**Kick-off memo: manual rotary positioning stage**

Our inspection and small-assembly customers turn fixtures, probes and workpieces to a set angle by hand, then work on them. They need a bench stage with a round, graduated table that is quick to set and stays put. We plan 300 a year. It is a premium bench instrument: accuracy and long life come first, though waste is still waste.

**It must fit**
- Bench plates with M6 threads on a 60 x 105 mm rectangle. The cap screws must be reachable from above with the table fitted.
- Fixtures with a 40 mm spigot, 4 mm long, and a central M8 screw; or with two M5 screws 90 mm apart.

**Targets**
- Endless rotation; a full turn by hand within 30 s.
- Angle read directly to 15 arc minutes or finer. The fine reading can be zeroed at any angle without moving the table.
- Lost motion of 3 arc minutes at most, and wear taken up without new parts.
- Loads at the centre of the table's surface, one at a time: 500 N down, 500 N sideways, 200 N lifting.
- Turns against 5 Nm with at most 0.6 Nm at the hand control, and stays where it is when the hand lets go.
- A 5 N brush against the control must not turn the table.
- A lock, worked without tools by at most 100 N, holds 5 Nm and does not push the table aside.
- At most 210 x 145 x 80 mm over everything, controls in any position, and 6 kg.

**Surroundings**
Indoors, 10 to 40 °C, light dust, oily hands. No grease may reach the mounting face. Yearly greasing must not need dismantling.

Choice of processes and suppliers is open.

**Design reasoning**

## What the brief fixes

The M5 screws 90 mm apart need a table of about 100 mm. The bench screws limit it from outside, since their heads must stay reachable.

The hardest load is 500 N sideways at the table's surface. With the bearing's middle 24 mm lower, it tilts the table with 500 x 0.024 = 12 Nm. I take friction as 0.1 for greased metal throughout; results that rest on it need testing.

## Four choices that shape the stage

| Need | Chosen | Alternative | Why it loses |
|---|---|---|---|
| Fine, endless drive that holds | single-start worm, 40 teeth | two starts | lead angle rises from 4.5° to 8.9°, above the flanks' 6.1° friction angle, so the worm no longer holds the load by itself |
| | | 80 teeth | 80 turns at two a second take 40 s |
| Table without play | one crossed roller bearing, 10 mm high | two 12 mm angular contact bearings | this stack grows from 70 to 84 mm |
| Little backlash | worm in an eccentric sleeve | split, sprung wheel | with 200 N of preload the knob needs 8 mm x (400 N x 0.186 + 200 N x 0.028) = 0.64 Nm |
| Lock | slit collar round the spindle | one screw against the spindle | 5 Nm / (0.1 x 11 mm) = 4.5 kN of side push |

## Fitting worm and bench screws into one block

The housing is 100 x 120 x 54 mm. The worm runs along x, 33 mm behind the table's axis and 24 mm above the base. Its sleeve sits in a 32 mm bore beside a rear bench screw. With the table centred on the screw pattern, only 0.2 mm would remain between that bore and the screw hole. I move the pattern back 3.5 mm, which leaves 3.7 mm. The front counterbores then still clear the table's edge by 2 mm.

## The table and its bearing

Table and spindle are one piece. A 40 mm seat carries the inner ring. The wheel's 46 mm hub presses that ring up against the table's shoulder, drawn by four M4 screws. The spindle's own shoulder stays 0.5 mm clear, so the clamping force goes through the ring. A key backs up the screws.

A 3 mm retainer clamps the outer ring, which stands 0.15 mm proud of the retainer's ledge. The two housing faces that set this are held to ±0.02 mm, leaving 0.11 mm for the bearing's width tolerance. No shims are needed.

## Worm, wheel and the last minutes

Axial module 1.25 gives a wheel pitch radius of 25 mm, so 5 Nm puts 200 N on the teeth. The wheel is throated and touches the worm along a line across its 9 mm face.

The worm is overhung from two angular contact bearings in one sleeve. A bearing at each end would need two eccentrics turned in step; one sleeve moves the whole worm parallel to itself. The price is some bending. At the inner bearing the moment in the wheel's plane is 200 N x 8 mm + 73 N x 28.5 mm = 3.7 Nm, or 37 MPa in the 10 mm shaft.

The sleeve's throw is 1 mm. The block that clamps it has 5.8 mm holes for M5 screws and can follow it by 0.4 mm. Moving out, that adds 2 x 0.4 x tan 20° = 0.29 mm of backlash. Moving in, the teeth's 0.35 mm tip clearance is the limit, so wear of 2 x 0.35 x tan 20° = 0.25 mm can be taken up.

## Reading, zeroing and accidental touches

One knob turn is 9°. The ring's 54 lines therefore stand 10 minutes apart, 1.6 mm on its 28 mm diameter. The table's rim has 360 lines.

A wave spring pressing 100 N on the preload nut brakes the worm: 100 N x 9.75 mm x 0.1 = 0.10 Nm. A 20 N spring lets the ring slip at about 0.035 Nm, so zeroing should leave the table still.

## A lock that closes on itself

The lever's stud pulls the collar's far jaw while a sleeve on the stud pushes the near one. Neither touches the housing. Fifty newtons at the end of the 45 mm lever give 2.25 Nm. With a torque factor of 0.2 for a dry thread, that is 2.25 Nm / (0.2 x 6 mm) = 1.9 kN in the M6 stud. The jaws hinge about 17 mm behind the spindle's axis and the stud lies 19.5 mm in front, so each jaw presses with 1.9 x 36.5 / 17 = 4.1 kN. That holds 2 x 0.1 x 4.1 kN x 11 mm = 9.0 Nm, less what closes the jaws.

## Grease in, none out

The front port's duct rises at 20° to the wheel's teeth. The side port is vent and overflow. An O-ring seals the bottom cover, which sits 0.3 mm above the base.

## Materials and processes for 300 a year

This number does not repay patterns or dies, so everything is cut from stock.

| Piece | Material | Process and what it asks |
|---|---|---|
| Housing | cast iron | milled from continuously cast bar, base and top ground, nickel-plated; bearing and retainer seats from one side |
| Platter | steel C45 | turned, seats ground, engraved, nickel-plated |
| Retainer | S235 | laser-cut, countersunk, zinc-plated; 3 mm for the screw heads |
| Worm wheel | bronze CuAl10 | turned, broached, teeth milled on five axes, so no special hob |
| Worm shaft | 31CrMoV9 | turned, nitrided, seats ground, flanks polished; run-out neck and centre holes |
| Index sleeve | 11SMnPb30 | turned, eccentric in offset jaws, blackened |
| Scale ring, knob | 11SMnPb30 | turned, knurled, blackened |
| Preload nut | bronze CuAl10 | turned; nose, friction face and thread in one chucking |
| Worm block, index piece | aluminium 6061-T6 | milled, hard anodised |
| Clamp collar | 42CrMo4 | milled, reamed, slit last |
| Clamp sleeve | 11SMnPb30 | bright bar, faced, drilled and blackened |
| Cover | aluminium 5052-H32 | laser-cut, counterbored; 5 mm for sunk heads |

An aluminium housing would be lighter. But from 20 to 40 °C its 65 mm bearing seat would open by about 0.015 mm against the steel ring, and the mass limit allows iron.

Bought: main bearing 40 x 65 x 10, two 71900 worm bearings, clamp lever, grease plugs and seals, key, locknut, springs, shim, circlip, O-ring and screws.

## Order of assembly

1. Main bearing and retainer into the housing.
2. Platter with key from above; wheel and its screws from below.
3. Worm with its inner bearing, wound into mesh; then sleeve, outer bearing, drag spring, preload nut and locknut.
4. Block on. Turn the sleeve until backlash is least with the table free all round, then tighten.
5. Ring, spring, shim and circlip onto the knob; knob onto the shaft. Index piece.
6. Collar onto the cover; cover and O-ring on with loose screws. Fit sleeve and lever, then clamp, which centres the collar, and tighten the cover.
7. Grease plugs.

## Check against the brief

| Target | Verdict |
|---|---|
| Bench and fixture interfaces | met; recess 5 mm deep |
| Endless; full turn in 30 s | endless met; time to be tested: 40 turns in 30 s ask 1.3 a second of fingers on a plain 29 mm knob close above the bench; if they can't, its face needs a crank pin, for which 20 mm of length are left |
| Read to 15' | the 10' lines are fine enough; met once numerals are added to both scales, which the model still lacks |
| Zeroing without moving the table | to be tested; slip 0.035 against 0.10 Nm drag |
| Lost motion 3' | to be tested; 0.01 mm at 25 mm is 1.4', and each 0.01 mm of wheel run-out adds 1' |
| Wear taken up | met, up to 0.25 mm at the eccentric; how many years that lasts is still to be worked out |
| 500 N down or sideways, 200 N lift | met; sideways equals 500 N + 2 x 12 Nm / 52.5 mm = 1 kN on a bearing rated for several; its tilt puts at most 2 x 12 Nm / (4 x 16 mm) = 375 N on a wheel screw and 83 N on a retainer screw, more than lifting does; class 8.8 proof loads are 5.1 kN for M4 and, at the 80% that countersunk heads allow, 2.3 kN for M3 |
| 5 Nm with 0.6 Nm | to be tested; 200 N x 8 mm x tan 10.5° + 0.10 Nm = 0.40 Nm |
| Stays when released | to be tested; the worm alone needs friction above 0.073, and the brake adds to it |
| 5 N brush | to be tested; table moves at about 6.7 N on the knob's rim |
| Lock 5 Nm, 100 N, no side push | to be tested; about 8 Nm expected at 50 N |
| 210 x 145 x 80 mm | met; 190 x 128 x 70 mm, lever swing included |
| 6 kg | met; 5.4 kg |
| Clean mounting face, yearly greasing | sealing to be tested, above all at the collar's two screws through the cover and at the clamp sleeve's open hole, whose 0.25 mm gap needs a seal that isn't in the model yet; ports reachable from outside |
| 10 to 40 °C, light dust, oily hands | mesh stays free: at 40 °C the bronze wheel takes 2 x 0.003 x tan 20° = 0.002 mm of the 0.01 mm backlash; dust entry and an oily grip on the knurl to be tested |
| Cost | not costed |

Trade-offs I accept:
- The finest settings should be approached from one side.
- A brush on the scale ring can lose its zero, though not the table's angle.
- The knob clears the bench by only 9.5 mm.
- Clamped, the lever has some 9° left before the bench; its handle can be reset on its splines.
- Resetting the worm's bearings means taking off the knob.
- The stage is not watertight.
- The wheel's milled teeth are expensive.

design.py (build123d, millimetres) builds the pieces and their assembly, and ends with product, the parts list, where each made piece names the folder of its shop programs. Its other words: bodies: what moves as one, the first standing still; joins: how the copies of a body hold; joints: a tree, each at 0 in the pose drawn; after: joints that move first; holds_by: the pair that keeps a setting, or hand, or load; flexible: thin and springy; couples: gears, screws, belts and cables; order: each copy with the way it comes from, and how far; show: about six seconds of the product at work; stands: false if it is held, hung or bolted down; mounted: what a wall, door or bench holds; carries: the load of its use; yearly: how many are made in a year; spec: the ratings, loads, sizes and flows of such a product; lead: screwed in along its way; tolerances: datums, sizes and fits that matter, by piece.

FILE: design.py
"""Manual rotary positioning stage: 100 mm platter on a crossed roller bearing, 40:1 worm drive, collar clamp."""
from math import asin, cos, degrees, hypot, pi, radians, sin, sqrt, tan

from build123d import *


def hole_circle(radius, count, start):
    angles = [radians(start + 360 * k / count) for k in range(count)]
    return [(radius * cos(a), radius * sin(a)) for a in angles]


PLAY = 0.03  # running fits, off the shaft
RETAINER_NIP, BLOCK_NIP = 0.15, 0.1  # what each plate clamps stands so far proud of its seat
NIP_BAND = 0.02  # plus or minus, on each face that sets a nip
EDGE = 0.5  # chamfer on turned edges
UP = (Align.CENTER, Align.CENTER, Align.MIN)
DOWN = (Align.CENTER, Align.CENTER, Align.MAX)

# Housing; the platter's axis is x = y = 0
WIDTH, LENGTH, HEIGHT = 100, 120, 54
SIDE, FRONT = WIDTH / 2, -56.5
BACK, MIDDLE = FRONT + LENGTH, FRONT + LENGTH / 2
BOLT_X, BOLT_Y, BOLT_HEAD_D = 30, 52.5, 11  # for ISO 4762 M6
BOLT_D, BOLT_SINK = 6.6, 11
BOLTS = [(x, MIDDLE + y) for x in (-BOLT_X, BOLT_X) for y in (-BOLT_Y, BOLT_Y)]
CHAMBER_D, TUNNEL_D, TUNNEL_END = 58, 20, -15  # rooms of wheel and worm
PORT_Z, PORT_OFFSET = 11, 20.5  # the front port greases the wheel's teeth, the side port is the vent and overflow
PORT_D, PORT_DEPTH, DUCT_D, DUCT_END = 10, 10, 4, 18  # M10x1, and the ducts on to the wheel chamber
FEED_Z, FEED_RISE, FEED_LENGTH = 9, 20, 42  # the front duct is drilled upward through its port's mouth
FEED = Plane((PORT_OFFSET, FRONT, FEED_Z), z_dir=(0, cos(radians(FEED_RISE)), sin(radians(FEED_RISE))))
PLUG_D, PLUG_HEAD, PLUG_LENGTH, SEAL_BORE, SEAL_T = 14, 3, 8, 10.2, 1  # DIN 908 on a DIN 7603 ring
M3, M3_CLEAR, M3_SINK_D, M3_HEAD_D, M3_DEPTH = 3, 3.4, 6.72, 6.5, 6  # for ISO 10642 and ISO 4762

# Crossed roller bearing CRBH 4010, and the retainer that clamps its outer ring
ROLLER_BORE, ROLLER_D, ROLLER_W, ROLLER_Z, ROLLER_SHOULDER_D = 40, 65, 10, 41, 46
ROLLER_TOP = ROLLER_Z + ROLLER_W
RETAINER_D, RETAINER_T, RETAINER_SEAT_D = 82, 3, 82.5
RETAINER_SCREWS = hole_circle(36, 8, 22.5)

# Bottom cover, on an O-ring; it carries the clamp collar
COVER_D, COVER_T, COVER_SEAT_D, COVER_SEAT, COVER_SINK = 82, 5, 82.5, 5.3, 3.5
COVER_SCREWS = hole_circle(36, 6, 10)
O_RING_BORE, O_RING_CORD, O_GROOVE_W, O_GROOVE_DEPTH = 62, 1.5, 2, 1.15
O_GROOVE_R = (O_RING_BORE + O_RING_CORD) / 2

# Worm gearing: one start, right hand, lead angle 4.5 degrees; the ring's nine degrees a turn give the 40 teeth
MODULE, TEETH, PRESSURE, BACKLASH = 1.25, 40, 20, 0.01  # axial module; backlash as set at the eccentric
WORM_Y, WORM_Z = 33, 24
LEAD, PITCH_R = pi * MODULE, TEETH * MODULE / 2
WORM_R = WORM_Y - PITCH_R
WORM_D = 2 * (WORM_R + MODULE)
WORM_DEPTH, WORM_ROOT_GAP, TIP_CLEARANCE = 2.85, 0.8, 0.35

# Wheel, keyed to the spindle; its screws clamp the bearing's inner ring between hub and platter
WHEEL_D, FACE, SEAT_D, HUB = 54, 9, 22, ROLLER_Z - WORM_Z
M4, M4_CLEAR, M4_HEAD_D, M4_SINK, M4_DEPTH = 4, 4.5, 7.5, 7.5, 7
WHEEL_SCREWS = hole_circle(16, 4, 45)
KEY_W, KEY_LENGTH, KEY_IN_SHAFT, KEY_IN_HUB, KEY_Z = 6, 14, 3.5, 2.8, 29  # DIN 6885 A 6x6

# Platter, in one piece with its spindle; outlines are (diameter, z)
PLATTER_D, TOP, RIM_Z = 100, 70, HEIGHT + 0.5
RECESS_D, RECESS_DEPTH = 40, 5  # H7, centres the load
CENTRE_D, FIXING_D, FIXING_SINK_D, FIXING_R = 8, 5, 6, 45  # M8 in the middle, two M5 near the rim
CENTRE_DEPTH, FIXING_DEPTH = 16, 9
FIXINGS = [(-FIXING_R, 0), (FIXING_R, 0)]
SPINDLE_END, SEAT_START, SHOULDER = 7, 19, ROLLER_Z + 0.5
DRUM_FIT, SEAT_FIT = SEAT_D - 0.02, SEAT_D - 0.005  # ground; in the open clamp collar, and in the wheel
SPINDLE = [(DRUM_FIT - 2 * EDGE, SPINDLE_END), (DRUM_FIT, SPINDLE_END + EDGE), (DRUM_FIT, SEAT_START),
           (SEAT_FIT, SEAT_START + EDGE), (SEAT_FIT, SHOULDER), (ROLLER_BORE - 2 * EDGE, SHOULDER),
           (ROLLER_BORE, SHOULDER + EDGE), (ROLLER_BORE, ROLLER_TOP), (ROLLER_SHOULDER_D, ROLLER_TOP),
           (ROLLER_SHOULDER_D, RIM_Z), (PLATTER_D, RIM_Z)]
RIM = [(PLATTER_D, TOP - EDGE), (PLATTER_D - 2 * EDGE, TOP)]

# Scales, as 90 degree grooves: (lines round the circle, every so many is long, short length, long length)
TICK_DEPTH = 0.15
RIM_SCALE = (360, 10, 4.5, 6.5)  # one degree a line; its numerals, 0 to 350, are left off
RING_SCALE = (54, 6, 4, 6)  # ten minutes a line; its numerals, 0 to 8, are left off
RING_TURN = 20

# Index piece
INDEX_Y, INDEX_W, INDEX_H, INDEX_BULGE = -6, 27, 9.5, 1.5
INDEX_BACK, INDEX_CORNER, NOTCH_W = 43, 3.5, INDEX_W + 0.4
NOTCH_DEPTH = 10
INDEX_Z = HEIGHT - NOTCH_DEPTH
INDEX_SCREW_X, INDEX_SCREW_Y, INDEX_SCREW_Z, INDEX_HEAD_D = 48, -3, 48.5, 5.8
INDEX_R = (INDEX_W**2 / 4 + INDEX_BULGE**2) / (2 * INDEX_BULGE)
INDEX_FRONT = SIDE + INDEX_BULGE - INDEX_R + sqrt(INDEX_R**2 - INDEX_Y**2)  # at the index line, y = 0
INDEX_LINE = [(SIDE - 1, 0), (SIDE + INDEX_BULGE + 1, 0)]  # on its top, out from under the rim
INDEX_FRONT_LINE = [(0, INDEX_H + 1), (0, INDEX_H - 3)]  # and on down its front, below the scale

# Worm block
BLOCK_W, BLOCK_H, BLOCK_T, BLOCK_Z = 72, 40, 10, 23
BLOCK_Y = BACK - BLOCK_W / 2
BLOCK_SCREW_Y, BLOCK_SCREW_Z = 28, 14
BLOCK_SCREWS = [(y, z) for y in (-BLOCK_SCREW_Y, BLOCK_SCREW_Y) for z in (-BLOCK_SCREW_Z, BLOCK_SCREW_Z)]
BLOCK_BORE = (WORM_Y - BLOCK_Y, WORM_Z - BLOCK_Z)
M5, M5_CLEAR, M5_HEAD_D, M5_SINK, M5_DEPTH = 5, 5.8, 10, 5.5, 10  # wide holes: the block follows the eccentric

# Index sleeve; stations along the worm are x in the product. The sleeve carries both worm bearings, and its inner end
# is an eccentric that the block clamps in the housing: with the block's screws eased, turning it sets the backlash
DIAL_D, SLEEVE_X, SLEEVE_T = 28, SIDE + BLOCK_T, 7
SLEEVE_END, BLOCK_X, BLOCK_BORE_D = SLEEVE_X + SLEEVE_T, SIDE + BLOCK_NIP, DIAL_D + 0.1
ECCENTRIC_D, ECCENTRIC_X, THROW, SLEEVE_BORE = 32, 25, 1, 19
ECCENTRIC_FIT = ECCENTRIC_D - PLAY
BALL_D, BALL_W, INNER_BALL_X, OUTER_BALL_X = 22, 6, 25.5, 58  # two bearings 71900, back to back
MARK = [(0, 5), (-1.5, 2.5), (1.5, 2.5), (0, 5), (0, SLEEVE_T + 0.5)]  # triangle and line: (across, along)

# Preload nut: its nose sets the worm's bearings, and the drag washer brakes its face
NUT_X, NUT_D, NUT_T, NUT_NOSE_D, NUT_ROOM_D, NUT_ROOM = OUTER_BALL_X + BALL_W, 21.5, 8, 13.5, 10.5, 2
NUT_FLATS, NUT_FLAT_H, LOCKNUT_T = 19, 4, 5
DRAG_BORE, DRAG_T = 17.5, 1.5

# Worm shaft
SHAFT_D, WORM_HALF, WORM_FULL, NECK_D, THREAD_START, THREAD_END = 10, 13.5, 10, 12.5, NUT_X + EDGE, 79  # M10x1
STUB_D, SHAFT_END, FLAT_R, FLAT_W, SET_SCREW_X, SET_SCREW_D = 8, 101, 3.3, 6, 94.5, 4
STUB_FIT = STUB_D - PLAY
PRESS_FIT, PRESS_END = SHAFT_D + 0.007, INNER_BALL_X + BALL_W  # k5 under the inner bearing; the outer one slides, to be preloaded
WORM_END = [(NECK_D, -WORM_HALF), (WORM_D, -WORM_FULL), (WORM_D, WORM_FULL), (NECK_D, WORM_HALF)]
KNOB_END = [(NECK_D, INNER_BALL_X), (PRESS_FIT, INNER_BALL_X), (PRESS_FIT, PRESS_END), (SHAFT_D, PRESS_END + EDGE),
            (SHAFT_D, THREAD_END - EDGE), (SHAFT_D - 2 * EDGE, THREAD_END),
            (STUB_FIT, THREAD_END), (STUB_FIT, SHAFT_END - EDGE), (STUB_FIT - 2 * EDGE, SHAFT_END)]
CENTRE_HOLE_D = 3
CENTRE_HOLE = CENTRE_HOLE_D / 2 * sqrt(3)

# Scale ring and knob; a circlip keeps washer, wave washer and ring on the knob's hub
GRIP_D, KNURL_LINES = 29, 150  # straight knurl, 0.6 pitch
CLIP_X, CLIP_T, CLIP_GROOVE_D, CLIP_GROOVE_W, WASHER_D, WASHER_T = 80.5, 1, 13.4, 1.1, 20, 1  # DIN 471, DIN 988
WAVE_D, WAVE_BORE, WAVE_T = 19, 14.3, 1.5
WAVE_X = CLIP_X + CLIP_T + WASHER_T
RING_X, RING_END, RING_BEVEL = SLEEVE_END + 0.4, 91, 2.5
GROOVE_X, GROOVE_D, GRIP_X = 77.5, 27, 80.5
RING = [(DIAL_D, RING_X), (DIAL_D, GROOVE_X), (GROOVE_D, GROOVE_X + 1), (GROOVE_D, GRIP_X - 1), (GRIP_D, GRIP_X),
        (GRIP_D, RING_END - RING_BEVEL), (GRIP_D - 2 * RING_BEVEL, RING_END)]
RING_ROOM_D, RING_WEB, RING_BORE, KNOB_BORE_END = 23, WAVE_X + WAVE_T, 14, 102.5
KNOB_HUB_D, KNOB_NECK_D, KNOB_HEAD, KNOB_FACE, KNOB_BEVEL = RING_BORE - 0.05, 22, 98.5, 108.5, 1.5
KNOB = [(KNOB_HUB_D - 2 * EDGE, THREAD_END), (KNOB_HUB_D, THREAD_END + EDGE), (KNOB_HUB_D, RING_END),
        (KNOB_NECK_D, RING_END), (KNOB_NECK_D, KNOB_HEAD), (GRIP_D - 2 * KNOB_BEVEL, KNOB_HEAD),
        (GRIP_D, KNOB_HEAD + KNOB_BEVEL), (GRIP_D, KNOB_FACE - KNOB_BEVEL), (GRIP_D - 2 * KNOB_BEVEL, KNOB_FACE)]

# Clamp: the lever's stud draws one jaw of a slit collar and its sleeve pushes the other, so the spindle is pinched
# without side load. Sleeve and stud are clear of the housing
STUD_Y, STUD_Z, STUD_D, STUD_PITCH, STUD_LENGTH, STUD_CLEAR = -19.5, 13, 6, 1, 63, 6.6
PUSHER_D, PUSHER_BORE, PUSHER_LENGTH, PUSHER_HOLE_D = 10, 6.2, 40, 10.5
COLLAR_D, COLLAR_H, COLLAR_W, COLLAR_FRONT, COLLAR_BACK, SLIT = 36, 11, 26, -25, 23, 1.6
COLLAR_CORNER, COLLAR_BLEND, COLLAR_TOP = 1.5, 4.5, STUD_Z + COLLAR_H / 2
FOOT_Y, FOOT_SCREWS, FOOT_DEPTH, FOOT_CLEAR, M5_SINK_D = 13, [(-7, 18), (7, 18)], 8.5, 5.5, 11.2

# Adjustable clamp lever; its arm from the side is (out from the stud, up from the stud's shoulder)
LEVER_RISE, LEVER_REACH, LEVER_TIP_W = 12, 45, 7.5
LEVER_ARM = [(0, 6), (39, 18), (39, 17), (LEVER_REACH, 18.5), (LEVER_REACH, 28.5), (0, 12)]
LEVER_X, LEVER_ROOT_W, LEVER_HUB_D, LEVER_HUB_H, LEVER_NECK = -COLLAR_W / 2 - PUSHER_LENGTH, 11, 13, 16, 4
LEVER_FREE, LEVER_TIGHT = -150, 15


def half_section(outline):
    """The face between the z axis and an outline of (diameter, z)."""
    with BuildSketch(Plane.XZ) as section:
        Polygon((0, outline[0][1]), *[(d / 2, z) for d, z in outline], (0, outline[-1][1]), align=None)
    return section.sketch


def scale_lines(scale):
    """The angle and the length of each line of a scale."""
    count, every, short, long = scale
    return [(360 * k / count, short if k % every else long) for k in range(count)]


def scale_grooves(diameter, z, scale):
    """The grooves of a scale that runs up a cylinder from its edge at z."""
    root, wide = diameter / 2 - TICK_DEPTH, 2 * TICK_DEPTH
    with BuildSketch(Plane.XY.offset(z)) as vee:
        Polygon((root, 0), (root + wide, -wide), (root + wide, wide), align=None)
    return [Rot(Z=angle) * Solid.extrude(vee.sketch.face(), (0, 0, length)) for angle, length in scale_lines(scale)]


def knurl(start, end):
    """The grooves of a grip."""
    return scale_grooves(GRIP_D, start, (KNURL_LINES, 1, end - start, end - start))


def engraving(path):
    """What a 90 degree point takes out of the plane z = 0 along a path."""
    wide, points = 2 * TICK_DEPTH, [Vector(x, y, -TICK_DEPTH) for x, y in path]
    with BuildPart() as groove:
        for a, b in zip(points, points[1:]):
            with BuildSketch(Plane(a, x_dir=(0, 0, 1), z_dir=b - a)):
                Polygon((0, 0), (wide, -wide), (wide, wide), align=None)
            extrude(amount=(b - a).length)
    return groove.part


def make_housing():
    right = Plane.YZ.offset(SIDE)
    with BuildPart() as housing:
        with Locations((0, MIDDLE)):
            Box(WIDTH, LENGTH, HEIGHT, align=UP)
        # wheel chamber, seats of bearing, retainer and cover, O-ring groove and mounting holes
        with Locations((0, 0, HEIGHT)):
            CounterBoreHole(CHAMBER_D / 2, ROLLER_D / 2, HEIGHT - ROLLER_Z)
            Hole(RETAINER_SEAT_D / 2, RETAINER_T + RETAINER_NIP)
        Hole(COVER_SEAT_D / 2, COVER_SEAT)
        with BuildSketch(Plane.XY.offset(COVER_SEAT)):
            Circle(O_GROOVE_R + O_GROOVE_W / 2)
            Circle(O_GROOVE_R - O_GROOVE_W / 2, mode=Mode.SUBTRACT)
        extrude(amount=O_GROOVE_DEPTH, mode=Mode.SUBTRACT)
        with Locations((0, 0, HEIGHT)), Locations(*BOLTS):
            CounterBoreHole(BOLT_D / 2, BOLT_HEAD_D / 2, BOLT_SINK)
        # notch and thread for the index piece
        with BuildSketch(Plane.XY.offset(HEIGHT)):
            with Locations((SIDE, INDEX_Y)):
                RectangleRounded(2 * (SIDE - INDEX_BACK), NOTCH_W, INDEX_CORNER)
        extrude(amount=-NOTCH_DEPTH, mode=Mode.SUBTRACT)
        with Locations(Plane.YZ.offset(INDEX_BACK)), Locations((INDEX_SCREW_Y, INDEX_SCREW_Z)):
            Hole(M3 / 2, M3_DEPTH)
        # worm tunnel, seat of the eccentric and threads for the block
        with Locations(right), Locations((WORM_Y, WORM_Z)):
            Hole(TUNNEL_D / 2, SIDE - TUNNEL_END)
            with Locations((0, -THROW)):
                Hole(ECCENTRIC_D / 2, SIDE - ECCENTRIC_X)
        with Locations(right), Locations((BLOCK_Y, BLOCK_Z)), Locations(*BLOCK_SCREWS):
            Hole(M5 / 2, M5_DEPTH)
        # grease ports
        with Locations(right), Locations((-PORT_OFFSET, PORT_Z)):
            CounterBoreHole(DUCT_D / 2, PORT_D / 2, PORT_DEPTH, SIDE - DUCT_END)
        with Locations(Plane.XZ.offset(-FRONT)), Locations((PORT_OFFSET, PORT_Z)):
            Hole(PORT_D / 2, PORT_DEPTH)
        with Locations(FEED):
            Hole(DUCT_D / 2, FEED_LENGTH)
        # way in for the clamp sleeve
        with Locations(Plane.YZ.offset(-SIDE)), Locations((STUD_Y, STUD_Z)):
            Hole(PUSHER_HOLE_D / 2, SIDE - COLLAR_W / 2)
        # threads for the screws of retainer and cover
        with Locations((0, 0, ROLLER_TOP - RETAINER_NIP)), Locations(*RETAINER_SCREWS):
            Hole(M3 / 2, M3_DEPTH)
        with Locations((0, 0, COVER_SEAT)), Locations(*COVER_SCREWS):
            Hole(M3 / 2, M3_DEPTH)
    return housing.part


def make_platter():
    with BuildPart() as platter:
        revolve(half_section(SPINDLE + RIM), Axis.Z)
        # threads and keyseat for the wheel
        with Locations((0, 0, SHOULDER)), Locations(*WHEEL_SCREWS):
            Hole(M4 / 2, M4_DEPTH)
        with BuildSketch(Plane.YZ.offset(SEAT_D / 2)):
            with Locations((0, KEY_Z)):
                SlotOverall(KEY_LENGTH, KEY_W, rotation=90)
        extrude(amount=-KEY_IN_SHAFT, mode=Mode.SUBTRACT)
        # centring recess, threads for the load, degree scale
        with Locations((0, 0, TOP)):
            CounterBoreHole(CENTRE_D / 2, RECESS_D / 2, RECESS_DEPTH, RECESS_DEPTH + CENTRE_DEPTH)
            with Locations(*FIXINGS):
                CounterSinkHole(FIXING_D / 2, FIXING_SINK_D / 2, FIXING_DEPTH, 90)
        add(scale_grooves(PLATTER_D, RIM_Z, RIM_SCALE), mode=Mode.SUBTRACT)
    return platter.part


def flank_point(r, z, side):
    """The point of a wheel's flank, at height z, that the worm's thread touches with its radius r."""
    slope, screw, reach = side * tan(radians(PRESSURE)), LEAD / (2 * pi), sqrt(r**2 - z**2)
    along = side * (LEAD / 2 + BACKLASH) / 2 - slope * (r - WORM_R) + screw * asin(z / r)
    touch = (reach - WORM_R) / (slope * reach / r + screw * z / r**2)
    return Vector(WORM_Y - reach, touch).rotate(Axis.Z, degrees((along - touch) / PITCH_R))


def make_worm_wheel():
    """Throated: the teeth wrap the worm and touch it along a line. The origin is their middle; a tooth points along +x."""
    with BuildPart() as gap:
        for z in [(FACE + EDGE) * k / 6 for k in range(-3, 4)]:
            rim, tip = hypot(WORM_Y - WHEEL_D / 2, z), WORM_D / 2
            root = WORM_Y - sqrt((tip + TIP_CLEARANCE)**2 - z**2)
            left, right = ([flank_point(rim + (tip - rim) * k / 5, z, side) for k in range(6)] for side in (1, -1))
            with BuildSketch(Plane.XY.offset(z)):
                with BuildLine():
                    Spline(left)
                    ThreePointArc(left[-1], (left[-1] + right[-1]).normalized() * root, right[-1])
                    Spline(right[::-1])
                    Line(right[0], left[0])
                make_face()
        loft()
    with BuildPart() as wheel:
        Cylinder(WHEEL_D / 2, FACE)
        Cylinder(ROLLER_SHOULDER_D / 2, HUB, align=UP)
        Torus(WORM_Y, WORM_R - MODULE, mode=Mode.SUBTRACT)
        Hole(SEAT_D / 2)
        Box(SEAT_D / 2 + KEY_IN_HUB, KEY_W, 2 * HUB, align=(Align.MIN, Align.CENTER, Align.CENTER), mode=Mode.SUBTRACT)
        with Locations(Plane.YX.offset(FACE / 2)), Locations(*WHEEL_SCREWS):
            CounterBoreHole(M4_CLEAR / 2, M4_HEAD_D / 2, M4_SINK)
        with PolarLocations(0, TEETH, 180 / TEETH):
            add(gap.part, mode=Mode.SUBTRACT)
    return wheel.part


def make_worm_shaft():
    """The origin is the middle of the worm."""
    root, over = WORM_D / 2 - WORM_DEPTH, WORM_D / 2 + 0.2
    mouth = WORM_ROOT_GAP / 2 + (over - root) * tan(radians(PRESSURE))
    with BuildPart() as groove:
        with BuildLine():
            Helix(LEAD, LEAD, root)
        with BuildSketch(Plane.XZ):
            Polygon((root, WORM_ROOT_GAP / 2), (root, -WORM_ROOT_GAP / 2), (over, -mouth), (over, mouth), align=None)
        sweep(is_frenet=True)
    with BuildPart() as shaft:
        revolve(half_section(WORM_END + KNOB_END), Axis.Z)
        for turn in range(-4, 5):
            with Locations((0, 0, (turn - 0.5) * LEAD)):
                add(groove.part, mode=Mode.SUBTRACT)
        # centre holes for grinding, and the flat for the knob's set screw
        with Locations(Plane.XY.offset(-WORM_HALF), Plane.YX.offset(-SHAFT_END)):
            Cone(CENTRE_HOLE_D / 2, 0, CENTRE_HOLE, align=UP, mode=Mode.SUBTRACT)
        with Locations(Plane.YZ.offset(FLAT_R)), Locations((0, SET_SCREW_X)):
            Box(STUB_D, FLAT_W, STUB_D, align=UP, mode=Mode.SUBTRACT)
    return shaft.part


def make_retainer():
    """The outer face is z = 0."""
    with BuildPart() as retainer:
        Cylinder(RETAINER_D / 2, RETAINER_T, align=DOWN)
        Hole(CHAMBER_D / 2)
        with Locations(*RETAINER_SCREWS):
            CounterSinkHole(M3_CLEAR / 2, M3_SINK_D / 2, counter_sink_angle=90)
    return retainer.part


def make_preload_nut():
    with BuildPart() as nut:
        revolve(half_section([(NUT_NOSE_D, 0), (NUT_NOSE_D, DRAG_T), (NUT_D, DRAG_T), (NUT_D, NUT_T)]), Axis.Z)
        with Locations(Plane.YX):
            CounterBoreHole(SHAFT_D / 2, NUT_ROOM_D / 2, NUT_ROOM)
        with BuildSketch(Plane.XY.offset(NUT_T)):
            Circle(NUT_D)
            Rectangle(2 * NUT_D, NUT_FLATS, mode=Mode.SUBTRACT)
        extrude(amount=-NUT_FLAT_H, mode=Mode.SUBTRACT)
    return nut.part


def make_worm_block():
    with BuildPart() as block:
        Box(BLOCK_W, BLOCK_H, BLOCK_T, align=UP)
        with Locations((0, 0, BLOCK_T)):
            with Locations(*BLOCK_SCREWS):
                CounterBoreHole(M5_CLEAR / 2, M5_HEAD_D / 2, M5_SINK)
            with Locations(BLOCK_BORE):
                Hole(BLOCK_BORE_D / 2)
    return block.part


def make_index_piece():
    """x and y count from the platter's axis; the underside is z = 0."""
    near, far = INDEX_Y - INDEX_W / 2, INDEX_Y + INDEX_W / 2
    with BuildPart() as index:
        with BuildSketch() as plan:
            with BuildLine():
                Polyline((SIDE, far), (INDEX_BACK, far), (INDEX_BACK, near), (SIDE, near))
                ThreePointArc((SIDE, near), (SIDE + INDEX_BULGE, INDEX_Y), (SIDE, far))
            make_face()
            fillet(plan.vertices().group_by(Axis.X)[0], INDEX_CORNER)
        extrude(amount=INDEX_H)
        with Locations((0, 0, INDEX_H)):
            add(engraving(INDEX_LINE), mode=Mode.SUBTRACT)
        with Locations(Plane.YZ.offset(INDEX_FRONT)):
            add(engraving(INDEX_FRONT_LINE), mode=Mode.SUBTRACT)
        with Locations(Plane.YZ.offset(INDEX_SCREW_X)), Locations((INDEX_SCREW_Y, INDEX_SCREW_Z - INDEX_Z)):
            Hole(M3_CLEAR / 2)
            Cylinder(INDEX_HEAD_D / 2, INDEX_H, align=UP, mode=Mode.SUBTRACT)
    return index.part


def make_index_sleeve():
    """z counts from the middle of the worm."""
    with BuildPart() as sleeve:
        with Locations((0, -THROW, ECCENTRIC_X)):
            Cylinder(ECCENTRIC_FIT / 2, BLOCK_X - ECCENTRIC_X, align=UP)
        chamfer(sleeve.edges().sort_by(Axis.Z)[0], EDGE)
        with Locations((0, 0, SLEEVE_END)):
            Cylinder(DIAL_D / 2, SLEEVE_END - BLOCK_X, align=DOWN)
            CounterBoreHole(SLEEVE_BORE / 2, BALL_D / 2, SLEEVE_END - OUTER_BALL_X)
        Hole(BALL_D / 2, INNER_BALL_X + BALL_W)
        # one mark is read from above, the other from the front
        with Locations((0, 0, SLEEVE_X)), Locations(Rot(Z=90), Rot(Z=180)), Locations(Plane.YZ.offset(DIAL_D / 2)):
            add(engraving(MARK), mode=Mode.SUBTRACT)
    return sleeve.part


def make_scale_ring():
    """z counts from the middle of the worm."""
    with BuildPart() as ring:
        revolve(half_section(RING), Axis.Z)
        with Locations((0, 0, RING_END)):
            CounterSinkHole(RING_BORE / 2, RING_BORE / 2 + EDGE, counter_sink_angle=90)
        Cylinder(RING_ROOM_D / 2, RING_WEB, align=UP, mode=Mode.SUBTRACT)
        add(scale_grooves(DIAL_D, RING_X, RING_SCALE), mode=Mode.SUBTRACT)
        add(knurl(GROOVE_X + 1, RING_END), mode=Mode.SUBTRACT)
    return ring.part


def make_knob():
    """z counts from the middle of the worm."""
    with BuildPart() as knob:
        revolve(half_section(KNOB), Axis.Z)
        add(knurl(KNOB_HEAD, KNOB_FACE), mode=Mode.SUBTRACT)
        Cylinder(STUB_D / 2, KNOB_BORE_END, align=UP, mode=Mode.SUBTRACT)
        with BuildSketch(Plane.XY.offset(CLIP_X)):
            Circle(RING_BORE / 2)
            Circle(CLIP_GROOVE_D / 2, mode=Mode.SUBTRACT)
        extrude(amount=CLIP_GROOVE_W, mode=Mode.SUBTRACT)
        with Locations(Plane.YZ), Locations((0, SET_SCREW_X)):  # set screw's thread
            Cylinder(SET_SCREW_D / 2, KNOB_NECK_D, align=UP, mode=Mode.SUBTRACT)
    return knob.part


def collar_outline():
    with BuildSketch() as outline:
        with Locations((0, (COLLAR_FRONT + COLLAR_BACK) / 2)):
            RectangleRounded(COLLAR_W, COLLAR_BACK - COLLAR_FRONT, COLLAR_CORNER)
        Circle(COLLAR_D / 2)
        fillet([v for v in outline.vertices() if 1 < abs(v.Y) < COLLAR_D / 2], COLLAR_BLEND)
    return outline.sketch


def make_clamp_collar():
    """z counts from the stud's axis; the foot, opposite the slit, holds both jaws clear of the cover."""
    foot = COVER_SEAT - STUD_Z
    with BuildPart() as collar:
        with BuildSketch(Plane.XY.offset(foot)):
            add(collar_outline())
        extrude(amount=COLLAR_TOP - COVER_SEAT)
        with Locations((0, FOOT_Y, -COLLAR_H / 2)):
            Box(CHAMBER_D, CHAMBER_D, COLLAR_H, align=(Align.CENTER, Align.MAX, Align.MAX), mode=Mode.SUBTRACT)
        Hole(DRUM_FIT / 2)  # drawn shut on the spindle; released, it springs back to its reamed size
        Box(SLIT, COLLAR_D, COLLAR_H, align=(Align.CENTER, Align.MAX, Align.CENTER), mode=Mode.SUBTRACT)
        with Locations(Plane((-COLLAR_W / 2, STUD_Y, 0), z_dir=(-1, 0, 0))):
            CounterBoreHole(STUD_D / 2, STUD_CLEAR / 2, COLLAR_W / 2)
        with Locations((0, 0, foot)), Locations(*FOOT_SCREWS):
            Hole(M5 / 2, FOOT_DEPTH)
    return collar.part


def make_clamp_sleeve():
    with BuildPart() as sleeve:
        Cylinder(PUSHER_D / 2, PUSHER_LENGTH, align=UP)
        Hole(PUSHER_BORE / 2)
    return sleeve.part


def make_cover():
    """The inner face is z = 0."""
    with BuildPart() as cover:
        Cylinder(COVER_D / 2, COVER_T, align=DOWN)
        with Locations((0, 0, -COVER_T)):
            with Locations(*COVER_SCREWS), Locations(Plane.YX):
                CounterBoreHole(M3_CLEAR / 2, M3_HEAD_D / 2, COVER_SINK)
            with Locations(*FOOT_SCREWS), Locations(Plane.YX):
                CounterSinkHole(FOOT_CLEAR / 2, M5_SINK_D / 2, counter_sink_angle=90)
    return cover.part




def make_clamp_lever():
    with BuildPart() as lever:
        with BuildSketch(Plane.XZ):
            Polygon(*LEVER_ARM, align=None)
        extrude(amount=LEVER_ROOT_W / 2, both=True)
        with BuildSketch():
            Polygon((0, -LEVER_ROOT_W / 2), (LEVER_REACH, -LEVER_TIP_W / 2),
                    (LEVER_REACH, LEVER_TIP_W / 2), (0, LEVER_ROOT_W / 2), align=None)
        extrude(amount=LEVER_REACH, mode=Mode.INTERSECT)
        fillet(lever.faces().sort_by(Axis.X)[-1].edges(), 1)
        with Locations((0, 0, LEVER_NECK)):
            Cylinder(LEVER_HUB_D / 2, LEVER_HUB_H, align=UP)
            fillet(lever.faces().filter_by(Plane.XY).sort_by(Axis.Z)[-1].edges(), 2)
            Hole(PUSHER_D / 2 + PLAY, LEVER_HUB_H / 2)
    return lever.part


def make_lever_stud():
    with BuildPart() as stud:
        Cylinder(PUSHER_D / 2, LEVER_NECK + LEVER_HUB_H / 2, align=UP)
        Cylinder(STUD_D / 2, STUD_LENGTH, align=DOWN)
        chamfer(stud.edges().sort_by(Axis.Z)[0], EDGE)
    return stud.part


def hex_socket(key, z, depth):
    with BuildPart() as socket:
        with BuildSketch(Plane.XY.offset(z)):
            RegularPolygon(key / 2, 6, major_radius=False)
        extrude(amount=-depth)
    return socket.part


def make_cap_screw(d, length, head_d, head, key):
    with BuildPart() as screw:
        Cylinder(head_d / 2, head, align=UP)
        Cylinder(d / 2, length, align=DOWN)
        chamfer(screw.edges().sort_by(Axis.Z)[0], 0.12 * d)
        chamfer(screw.edges().sort_by(Axis.Z)[-1], 0.1 * head)
        add(hex_socket(key, head, 0.6 * head), mode=Mode.SUBTRACT)
    return screw.part


def make_sunk_screw(d, length, head_d, key):
    with BuildPart() as screw:
        Cone(d / 2, head_d / 2, (head_d - d) / 2, align=DOWN)
        Cylinder(d / 2, length, align=DOWN)
        add(hex_socket(key, 0, 0.44 * d), mode=Mode.SUBTRACT)
    return screw.part


def make_set_screw(d, length):
    with BuildPart() as screw:
        Cylinder(d / 2, length, align=DOWN)
        chamfer(screw.edges().sort_by(Axis.Z)[0], 0.12 * d)
        add(hex_socket(d / 2, 0, 0.4 * length), mode=Mode.SUBTRACT)
    return screw.part


def make_washer(diameter, bore, thickness):
    with BuildPart() as washer:
        Cylinder(diameter / 2, thickness, align=UP)
        Hole(bore / 2)
    return washer.part


def make_locknut():
    with BuildPart() as nut:
        with BuildSketch():
            RegularPolygon(16 / 2, 6, major_radius=False)
        extrude(amount=LOCKNUT_T)
        Hole(SHAFT_D / 2)
    return nut.part


def make_bearing(bore, inner_d, outer_bore, diameter, width):
    """The inner ring, and the outer ring with its sunk seals."""
    with BuildPart() as outer:
        Cylinder(diameter / 2, width, align=UP)
        Hole(inner_d / 2 + 0.005)
        with Locations((0, 0, 0), (0, 0, width)):
            Hole(outer_bore / 2, 0.3)
    return make_washer(inner_d, bore, width), outer.part


def make_circlip():
    with BuildPart() as clip:
        with BuildSketch():
            with Locations((-0.4, 0)):
                Circle(8.4)
            with GridLocations(0, 4.4, 1, 2), Locations((8.2, 0)):
                Circle(1.7)
                Circle(0.85, mode=Mode.SUBTRACT)
            Circle(CLIP_GROOVE_D / 2, mode=Mode.SUBTRACT)
            Rectangle(CLIP_GROOVE_D, 1.5, align=(Align.MIN, Align.CENTER), mode=Mode.SUBTRACT)
        extrude(amount=CLIP_T)
    return clip.part


def make_o_ring():
    with BuildPart() as ring:
        Torus(O_GROOVE_R, O_RING_CORD / 2)
    return ring.part


def make_key():
    with BuildPart() as key:
        with BuildSketch():
            SlotOverall(KEY_LENGTH, KEY_W, rotation=90)
        extrude(amount=KEY_W)
    return key.part


def along_x(x, y=WORM_Y, z=WORM_Z):
    """A place whose z points along +x, on the worm's axis if no other is given."""
    return Pos(x, y, z) * Plane.YZ.location


if __name__ == "__main__":
    roller_inner, roller_outer = make_bearing(ROLLER_BORE, 49, 56, ROLLER_D, ROLLER_W)
    ball_inner, ball_outer = make_bearing(SHAFT_D, 14, 18, BALL_D, BALL_W)
    block_screw, wheel_screw = make_cap_screw(M5, 12, 8.5, 5, 4), make_cap_screw(M4, 20, 7, 4, 3)
    retainer_screw, collar_screw = make_sunk_screw(M3, 8, M3_SINK_D, 2), make_sunk_screw(M5, 12, M5_SINK_D, 3)
    cover_screw = make_cap_screw(M3, 6, 5.5, 3, 2.5)
    plug, seal = make_cap_screw(PORT_D, PLUG_LENGTH, PLUG_D, PLUG_HEAD, 5), make_washer(PLUG_D, SEAL_BORE, SEAL_T)
    ports = [along_x(SIDE, -PORT_OFFSET, PORT_Z), Location((PORT_OFFSET, FRONT, PORT_Z), (90, 0, 0))]
    underside, from_below = COVER_SEAT - COVER_T, Rot(X=180)
    lever_place = along_x(LEVER_X, STUD_Y, STUD_Z) * Rot(0, 180, LEVER_RISE)
    assembly = Compound(children=[
        Location() * make_housing(),  # Housing-1
        Pos(Z=ROLLER_Z) * roller_outer,  # Main bearing outer ring-1
        Pos(Z=ROLLER_Z) * roller_inner,  # Main bearing inner ring-1
        Pos(Z=HEIGHT) * make_retainer(),  # Retainer-1
        *[Pos(x, y, HEIGHT) * retainer_screw for x, y in RETAINER_SCREWS],  # Retainer screw
        Location() * make_platter(),  # Platter-1
        along_x(SEAT_D / 2 - KEY_IN_SHAFT, 0, KEY_Z) * make_key(),  # Key-1
        Pos(Z=WORM_Z) * make_worm_wheel(),  # Worm wheel-1
        *[Pos(x, y, WORM_Z - FACE / 2 + M4_SINK) * from_below * wheel_screw for x, y in WHEEL_SCREWS],  # Wheel screw
        along_x(0) * make_worm_shaft(),  # Worm shaft-1
        *[along_x(x) * ball_outer for x in (INNER_BALL_X, OUTER_BALL_X)],  # Worm bearing outer ring
        *[along_x(x) * ball_inner for x in (INNER_BALL_X, OUTER_BALL_X)],  # Worm bearing inner ring
        along_x(0) * make_index_sleeve(),  # Index sleeve-1
        along_x(BLOCK_X, BLOCK_Y, BLOCK_Z) * make_worm_block(),  # Worm block-1
        *[along_x(BLOCK_X + BLOCK_T - M5_SINK, BLOCK_Y + y, BLOCK_Z + z) * block_screw for y, z in BLOCK_SCREWS],  # Block screw
        along_x(NUT_X) * make_washer(NUT_D, DRAG_BORE, DRAG_T),  # Drag washer-1
        along_x(NUT_X) * make_preload_nut(),  # Preload nut-1
        along_x(NUT_X + NUT_T) * make_locknut(),  # Locknut-1
        along_x(CLIP_X) * make_circlip(),  # Circlip-1
        along_x(CLIP_X + CLIP_T) * make_washer(WASHER_D, RING_BORE + 0.1, WASHER_T),  # Washer-1
        along_x(WAVE_X) * make_washer(WAVE_D, WAVE_BORE, WAVE_T),  # Wave washer-1
        along_x(0) * Rot(Z=RING_TURN) * make_scale_ring(),  # Scale ring-1
        along_x(0) * make_knob(),  # Knob-1
        Location((SET_SCREW_X, WORM_Y + FLAT_R + 6, WORM_Z), (-90, 0, 0)) * make_set_screw(SET_SCREW_D, 6),  # Knob screw-1
        Pos(Z=INDEX_Z) * make_index_piece(),  # Index piece-1
        along_x(INDEX_SCREW_X, INDEX_SCREW_Y, INDEX_SCREW_Z) * make_cap_screw(M3, 10, 5.5, 3, 2.5),  # Index screw-1
        Pos(Z=STUD_Z) * make_clamp_collar(),  # Clamp collar-1
        *[Pos(x, y, underside) * from_below * collar_screw for x, y in FOOT_SCREWS],  # Collar screw
        along_x(LEVER_X, STUD_Y, STUD_Z) * make_clamp_sleeve(),  # Clamp sleeve-1
        lever_place * make_lever_stud(),  # Lever stud-1
        lever_place * make_clamp_lever(),  # Clamp lever-1
        *[port * seal for port in ports],  # Sealing ring
        *[port * Pos(Z=SEAL_T) * plug for port in ports],  # Grease plug
        Pos(Z=COVER_SEAT + O_GROOVE_DEPTH / 2) * make_o_ring(),  # O-ring-1
        Pos(Z=COVER_SEAT) * make_cover(),  # Cover-1
        *[Pos(x, y, underside + COVER_SINK) * from_below * cover_screw for x, y in COVER_SCREWS],  # Cover screw
    ])


def copies(name, count):
    return [f"{name}-{k + 1}" for k in range(count)]


X, Z, LEFT, BELOW = [1, 0, 0], [0, 0, 1], [-1, 0, 0], [0, 0, -1]
ON_WORM, ON_STUD = [0, WORM_Y, WORM_Z], [LEVER_X, STUD_Y, STUD_Z]
MAIN_BEARING = {"bought": "crossed roller bearing CRBH 4010 UU 40x65x10, preloaded, sealed and greased for life",
                "material": "bearing steel 100Cr6", "finish": "steel"}
WORM_BEARING = {"bought": "angular contact ball bearing 71900 2RS 10x22x6", "material": "bearing steel 100Cr6", "finish": "steel"}
LEVER = "adjustable clamping lever 45 with M6x63 stud, handle locked by a sprung spline"
product = {
    "name": "Manual rotary positioning stage",
    "yearly": 300,
    "pieces": {
        "Housing": {"folder": "housing", "material": "cast iron", "finish": "satin nickel"},
        "Platter": {"folder": "platter", "material": "steel C45", "finish": "nickel"},
        "Retainer": {"folder": "retainer", "material": "mild steel S235", "finish": "zinc steel"},
        "Worm wheel": {"folder": "worm_wheel", "material": "bronze CuAl10", "finish": "bronze"},
        "Worm shaft": {"folder": "worm_shaft", "material": "nitriding steel 31CrMoV9", "finish": "steel",
                       "threads": [{"male": True, "d": SHAFT_D, "pitch": 1, "from": [0, 0, THREAD_END], "to": [0, 0, THREAD_START]}]},
        "Worm block": {"folder": "worm_block", "material": "aluminium 6061-T6", "finish": "#8f8c76 anodised aluminium"},
        "Index piece": {"folder": "index_piece", "material": "aluminium 6061-T6", "finish": "#a5a38f anodised aluminium"},
        "Index sleeve": {"folder": "index_sleeve", "material": "free-cutting steel 11SMnPb30", "finish": "blackened steel"},
        "Scale ring": {"folder": "scale_ring", "material": "free-cutting steel 11SMnPb30", "finish": "blackened steel"},
        "Knob": {"folder": "knob", "material": "free-cutting steel 11SMnPb30", "finish": "blackened steel"},
        "Preload nut": {"folder": "preload_nut", "material": "bronze CuAl10", "finish": "bronze",
                        "threads": [{"male": False, "d": SHAFT_D, "pitch": 1, "from": [0, 0, NUT_ROOM], "to": [0, 0, NUT_T]}]},
        "Clamp collar": {"folder": "clamp_collar", "material": "alloy steel 42CrMo4", "finish": "steel"},
        "Clamp sleeve": {"folder": "clamp_sleeve", "material": "free-cutting steel 11SMnPb30", "finish": "blackened steel"},
        "Cover": {"folder": "cover", "material": "aluminium 5052-H32", "finish": "aluminium"},
        "Main bearing outer ring": MAIN_BEARING,
        "Main bearing inner ring": MAIN_BEARING,
        "Worm bearing outer ring": WORM_BEARING,
        "Worm bearing inner ring": WORM_BEARING,
        "Clamp lever": {"bought": LEVER, "material": "zinc", "finish": "black paint", "grams": 28},
        "Lever stud": {"bought": LEVER, "material": "steel", "finish": "blackened steel", "grams": 20,
                       "threads": [{"male": True, "d": STUD_D, "pitch": STUD_PITCH, "from": [0, 0, 0], "to": [0, 0, -STUD_LENGTH]}]},
        "Grease plug": {"bought": "hexagon socket screw plug DIN 908 M10x1", "material": "steel", "finish": "zinc steel", "grams": 7,
                        "threads": [{"male": True, "d": PORT_D, "pitch": 1, "from": [0, 0, 0], "to": [0, 0, -PLUG_LENGTH]}]},
        "Sealing ring": {"bought": "metal sealing washer DIN 7603 A 10x14x1", "material": "aluminium", "finish": "aluminium", "grams": 0.2},
        "Key": {"bought": "parallel key DIN 6885 A 6x6x14", "material": "steel C45", "finish": "steel", "grams": 4},
        "Locknut": {"bought": "thin nut ISO 8675 M10x1", "material": "steel", "finish": "zinc steel", "grams": 6,
                    "threads": [{"male": False, "d": SHAFT_D, "pitch": 1, "from": [0, 0, 0], "to": [0, 0, LOCKNUT_T]}]},
        "Drag washer": {"bought": "wave spring washer 17.5x21.5x0.5, three waves, free height 1.85, 100 N at 1.5", "material": "spring steel",
                        "finish": "blackened steel", "grams": 0.5},
        "Wave washer": {"bought": "wave spring washer 14.3x19x0.2, three waves, free height 2.05, 20 N at 1.5", "material": "spring steel",
                        "finish": "blackened steel", "grams": 0.2},
        "Washer": {"bought": "shim washer DIN 988 14x20x1", "material": "steel", "finish": "steel", "grams": 1.2},
        "Circlip": {"bought": "circlip DIN 471 14x1", "material": "spring steel", "finish": "blackened steel", "grams": 0.6, "flexible": True},
        "O-ring": {"bought": "ORING 62x1.5", "material": "rubber NBR"},
        "Block screw": {"bought": "ISO4762 M5x12", "finish": "zinc steel"},
        "Index screw": {"bought": "ISO4762 M3x10", "finish": "zinc steel"},
        "Wheel screw": {"bought": "ISO4762 M4x20"},
        "Cover screw": {"bought": "ISO4762 M3x6"},
        "Retainer screw": {"bought": "ISO10642 M3x8"},
        "Collar screw": {"bought": "ISO10642 M5x12"},
        "Knob screw": {"bought": "ISO4026 M4x6"},
    },
    "bodies": {
        "frame": ["Housing-1"],
        "table": ["Platter-1", "Main bearing inner ring-1", "Key-1", "Worm wheel-1", *copies("Wheel screw", 4)],
        "worm": ["Worm shaft-1", *copies("Worm bearing inner ring", 2), "Preload nut-1", "Locknut-1",
                 "Knob-1", "Knob screw-1", "Circlip-1", "Washer-1", "Wave washer-1"],
        "ring": ["Scale ring-1"],
        "stud": ["Lever stud-1", "Clamp sleeve-1"],
        "lever": ["Clamp lever-1"],
    },
    "joins": [["Worm bearing inner ring-1", "Worm shaft-1", "press"], ["Circlip-1", "Knob-1", "clamp"],
              ["Knob screw-1", "Knob-1", "glue"]],  # removable threadlocker
    "joints": [
        {"name": "knob", "type": "hinge", "on": "frame", "moves": "worm", "at": ON_WORM, "axis": X, "after": {"clamp": LEVER_FREE},
         "holds_by": ["Drag washer-1", "Preload nut-1"]},
        {"name": "table", "type": "hinge", "on": "frame", "moves": "table", "at": [0, 0, HEIGHT], "axis": Z,
         "holds_by": ["Clamp collar-1", "Platter-1"]},
        {"name": "zero", "type": "hinge", "on": "worm", "moves": "ring", "at": ON_WORM, "axis": X,
         "holds_by": ["Wave washer-1", "Scale ring-1"]},
        {"name": "clamp", "type": "screw", "on": "frame", "moves": "stud", "at": ON_STUD, "axis": X,
         "pitch": STUD_PITCH, "range": [LEVER_FREE, LEVER_TIGHT]},  # no stop when released: the bench ends its swing
        {"name": "handle", "type": "hinge", "on": "stud", "moves": "lever", "at": ON_STUD, "axis": X,
         "range": [LEVER_FREE, 0], "holds_by": ["Clamp lever-1", "Lever stud-1"]},  # pulled out, it is reset on its stud
    ],
    "couples": [{"follows": "table", "drive": "knob", "ratio": 1 / TEETH, "between": ["Worm wheel-1", "Worm shaft-1"]}],
    "order": [
        {"put": ["Housing-1"]},
        {"put": ["Main bearing outer ring-1", "Main bearing inner ring-1"], "from": Z, "travel": 20},
        {"put": ["Retainer-1"], "from": Z, "travel": 15},
        {"put": copies("Retainer screw", 8), "from": Z, "travel": 15},
        {"group": "platter", "steps": [{"put": ["Platter-1"]}, {"put": ["Key-1"], "from": X, "travel": 50}]},
        {"put": ["@platter"], "from": Z, "travel": 60},
        {"put": ["Worm wheel-1"], "from": BELOW, "travel": 50},
        {"put": copies("Wheel screw", 4), "from": BELOW, "travel": 55},
        {"group": "worm", "steps": [
            {"put": ["Worm shaft-1"]},
            {"put": ["Worm bearing outer ring-1", "Worm bearing inner ring-1"], "from": X, "travel": 85}]},
        {"put": ["@worm"], "path": [[8 * LEAD, 0, 0], [45, 0, 0]], "lead": LEAD, "at": ON_WORM},
        {"put": ["Index sleeve-1"], "from": X, "travel": 85},
        {"put": ["Worm bearing outer ring-2", "Worm bearing inner ring-2"], "from": X, "travel": 50},
        *[{"put": [name], "from": X, "travel": 60} for name in ("Drag washer-1", "Preload nut-1", "Locknut-1", "Worm block-1")],
        {"put": copies("Block screw", 4), "from": X, "travel": 30},
        {"group": "dial", "steps": [
            {"put": ["Knob-1"]},
            *[{"put": [name], "from": LEFT, "travel": 25} for name in ("Scale ring-1", "Wave washer-1", "Washer-1", "Circlip-1")]]},
        {"put": ["@dial"], "from": X, "travel": 40},
        {"put": ["Knob screw-1"], "from": [0, 1, 0], "travel": 20},
        {"put": ["Index piece-1"], "from": X, "travel": 25},
        {"put": ["Index screw-1"], "from": X, "travel": 25},
        {"put": ["O-ring-1"], "from": BELOW, "travel": 15},
        {"group": "cover", "steps": [
            {"put": ["Clamp collar-1"]},
            {"put": ["Cover-1"], "from": BELOW, "travel": 15},
            {"put": copies("Collar screw", 2), "from": BELOW, "travel": 20}]},
        {"put": ["@cover"], "from": BELOW, "travel": 25},
        # the cover's screws are tightened last, with the clamp on, which centres the collar on the spindle
        {"put": copies("Cover screw", 6), "from": BELOW, "travel": 15},
        {"put": ["Clamp sleeve-1"], "from": LEFT, "travel": 45},
        {"put": ["Lever stud-1", "Clamp lever-1"], "from": LEFT, "travel": 70},
        *[{"put": [name], "from": X, "travel": 20} for name in ("Sealing ring-1", "Grease plug-1")],
        *[{"put": [name], "from": [0, -1, 0], "travel": 20} for name in ("Sealing ring-2", "Grease plug-2")],
    ],
    "show": [
        {"move": {"clamp": LEVER_FREE}, "seconds": 0.8},
        {"move": {"knob": 1800}, "seconds": 4, "steady": True},
        {"move": {"clamp": LEVER_TIGHT}, "seconds": 0.8},
        {"move": {"zero": 200}, "seconds": 0.8},
    ],
    "carries": [{"on": ["Platter-1"], "newtons": 500}],
    "stands": False,
    "mounted": ["Housing-1"],
    "tolerances": {
        "Housing": {"features": [{"at": at, "place": NIP_BAND} for at in (
            [0, (CHAMBER_D + ROLLER_D) / 4, ROLLER_Z], [0, (ROLLER_D + RETAINER_D) / 4, ROLLER_TOP - RETAINER_NIP],
            [ECCENTRIC_X, WORM_Y, WORM_Z - DIAL_D / 2], [SIDE, 0, WORM_Z])]},
        "Index sleeve": {"features": [{"at": [0, -ECCENTRIC_D / 2, z], "place": NIP_BAND} for z in (ECCENTRIC_X, BLOCK_X)]},
        "Worm shaft": {"features": [{"at": [PRESS_FIT / 2, 0, PRESS_END - BALL_W / 2], "size": [-0.006, 0]}]},
    },
    "spec": {
        "size": [190, 128, TOP],
        "grams": 5400,
        "mates": [["Platter-1", "M8"], ["Platter-1", "M5"], ["Platter-1", f"holes {2 * FIXING_R}"],
                  ["Housing-1", f"holes {2 * BOLT_X}"], ["Housing-1", f"holes {2 * BOLT_Y:.0f}"],
                  # standard faces inside the stage
                  ["Platter-1", f"keyed shaft {SEAT_D}"], ["Worm wheel-1", f"keyed hub {SEAT_D}"]],
        "work": [{"drive": "knob", "by": "hand", "out": "table", "travel": 360 / TEETH, "newtons": 5000}],
        "loads": [{"joint": "table", "newton_metres": 5},
                  {"joint": "clamp", "newtons": 100},
                  {"on": "Platter-1", "newtons": 500, "way": X, "at": [0, 0, TOP]},
                  {"on": "Platter-1", "newtons": 200, "way": Z, "at": [0, 0, TOP]}],
    },
}
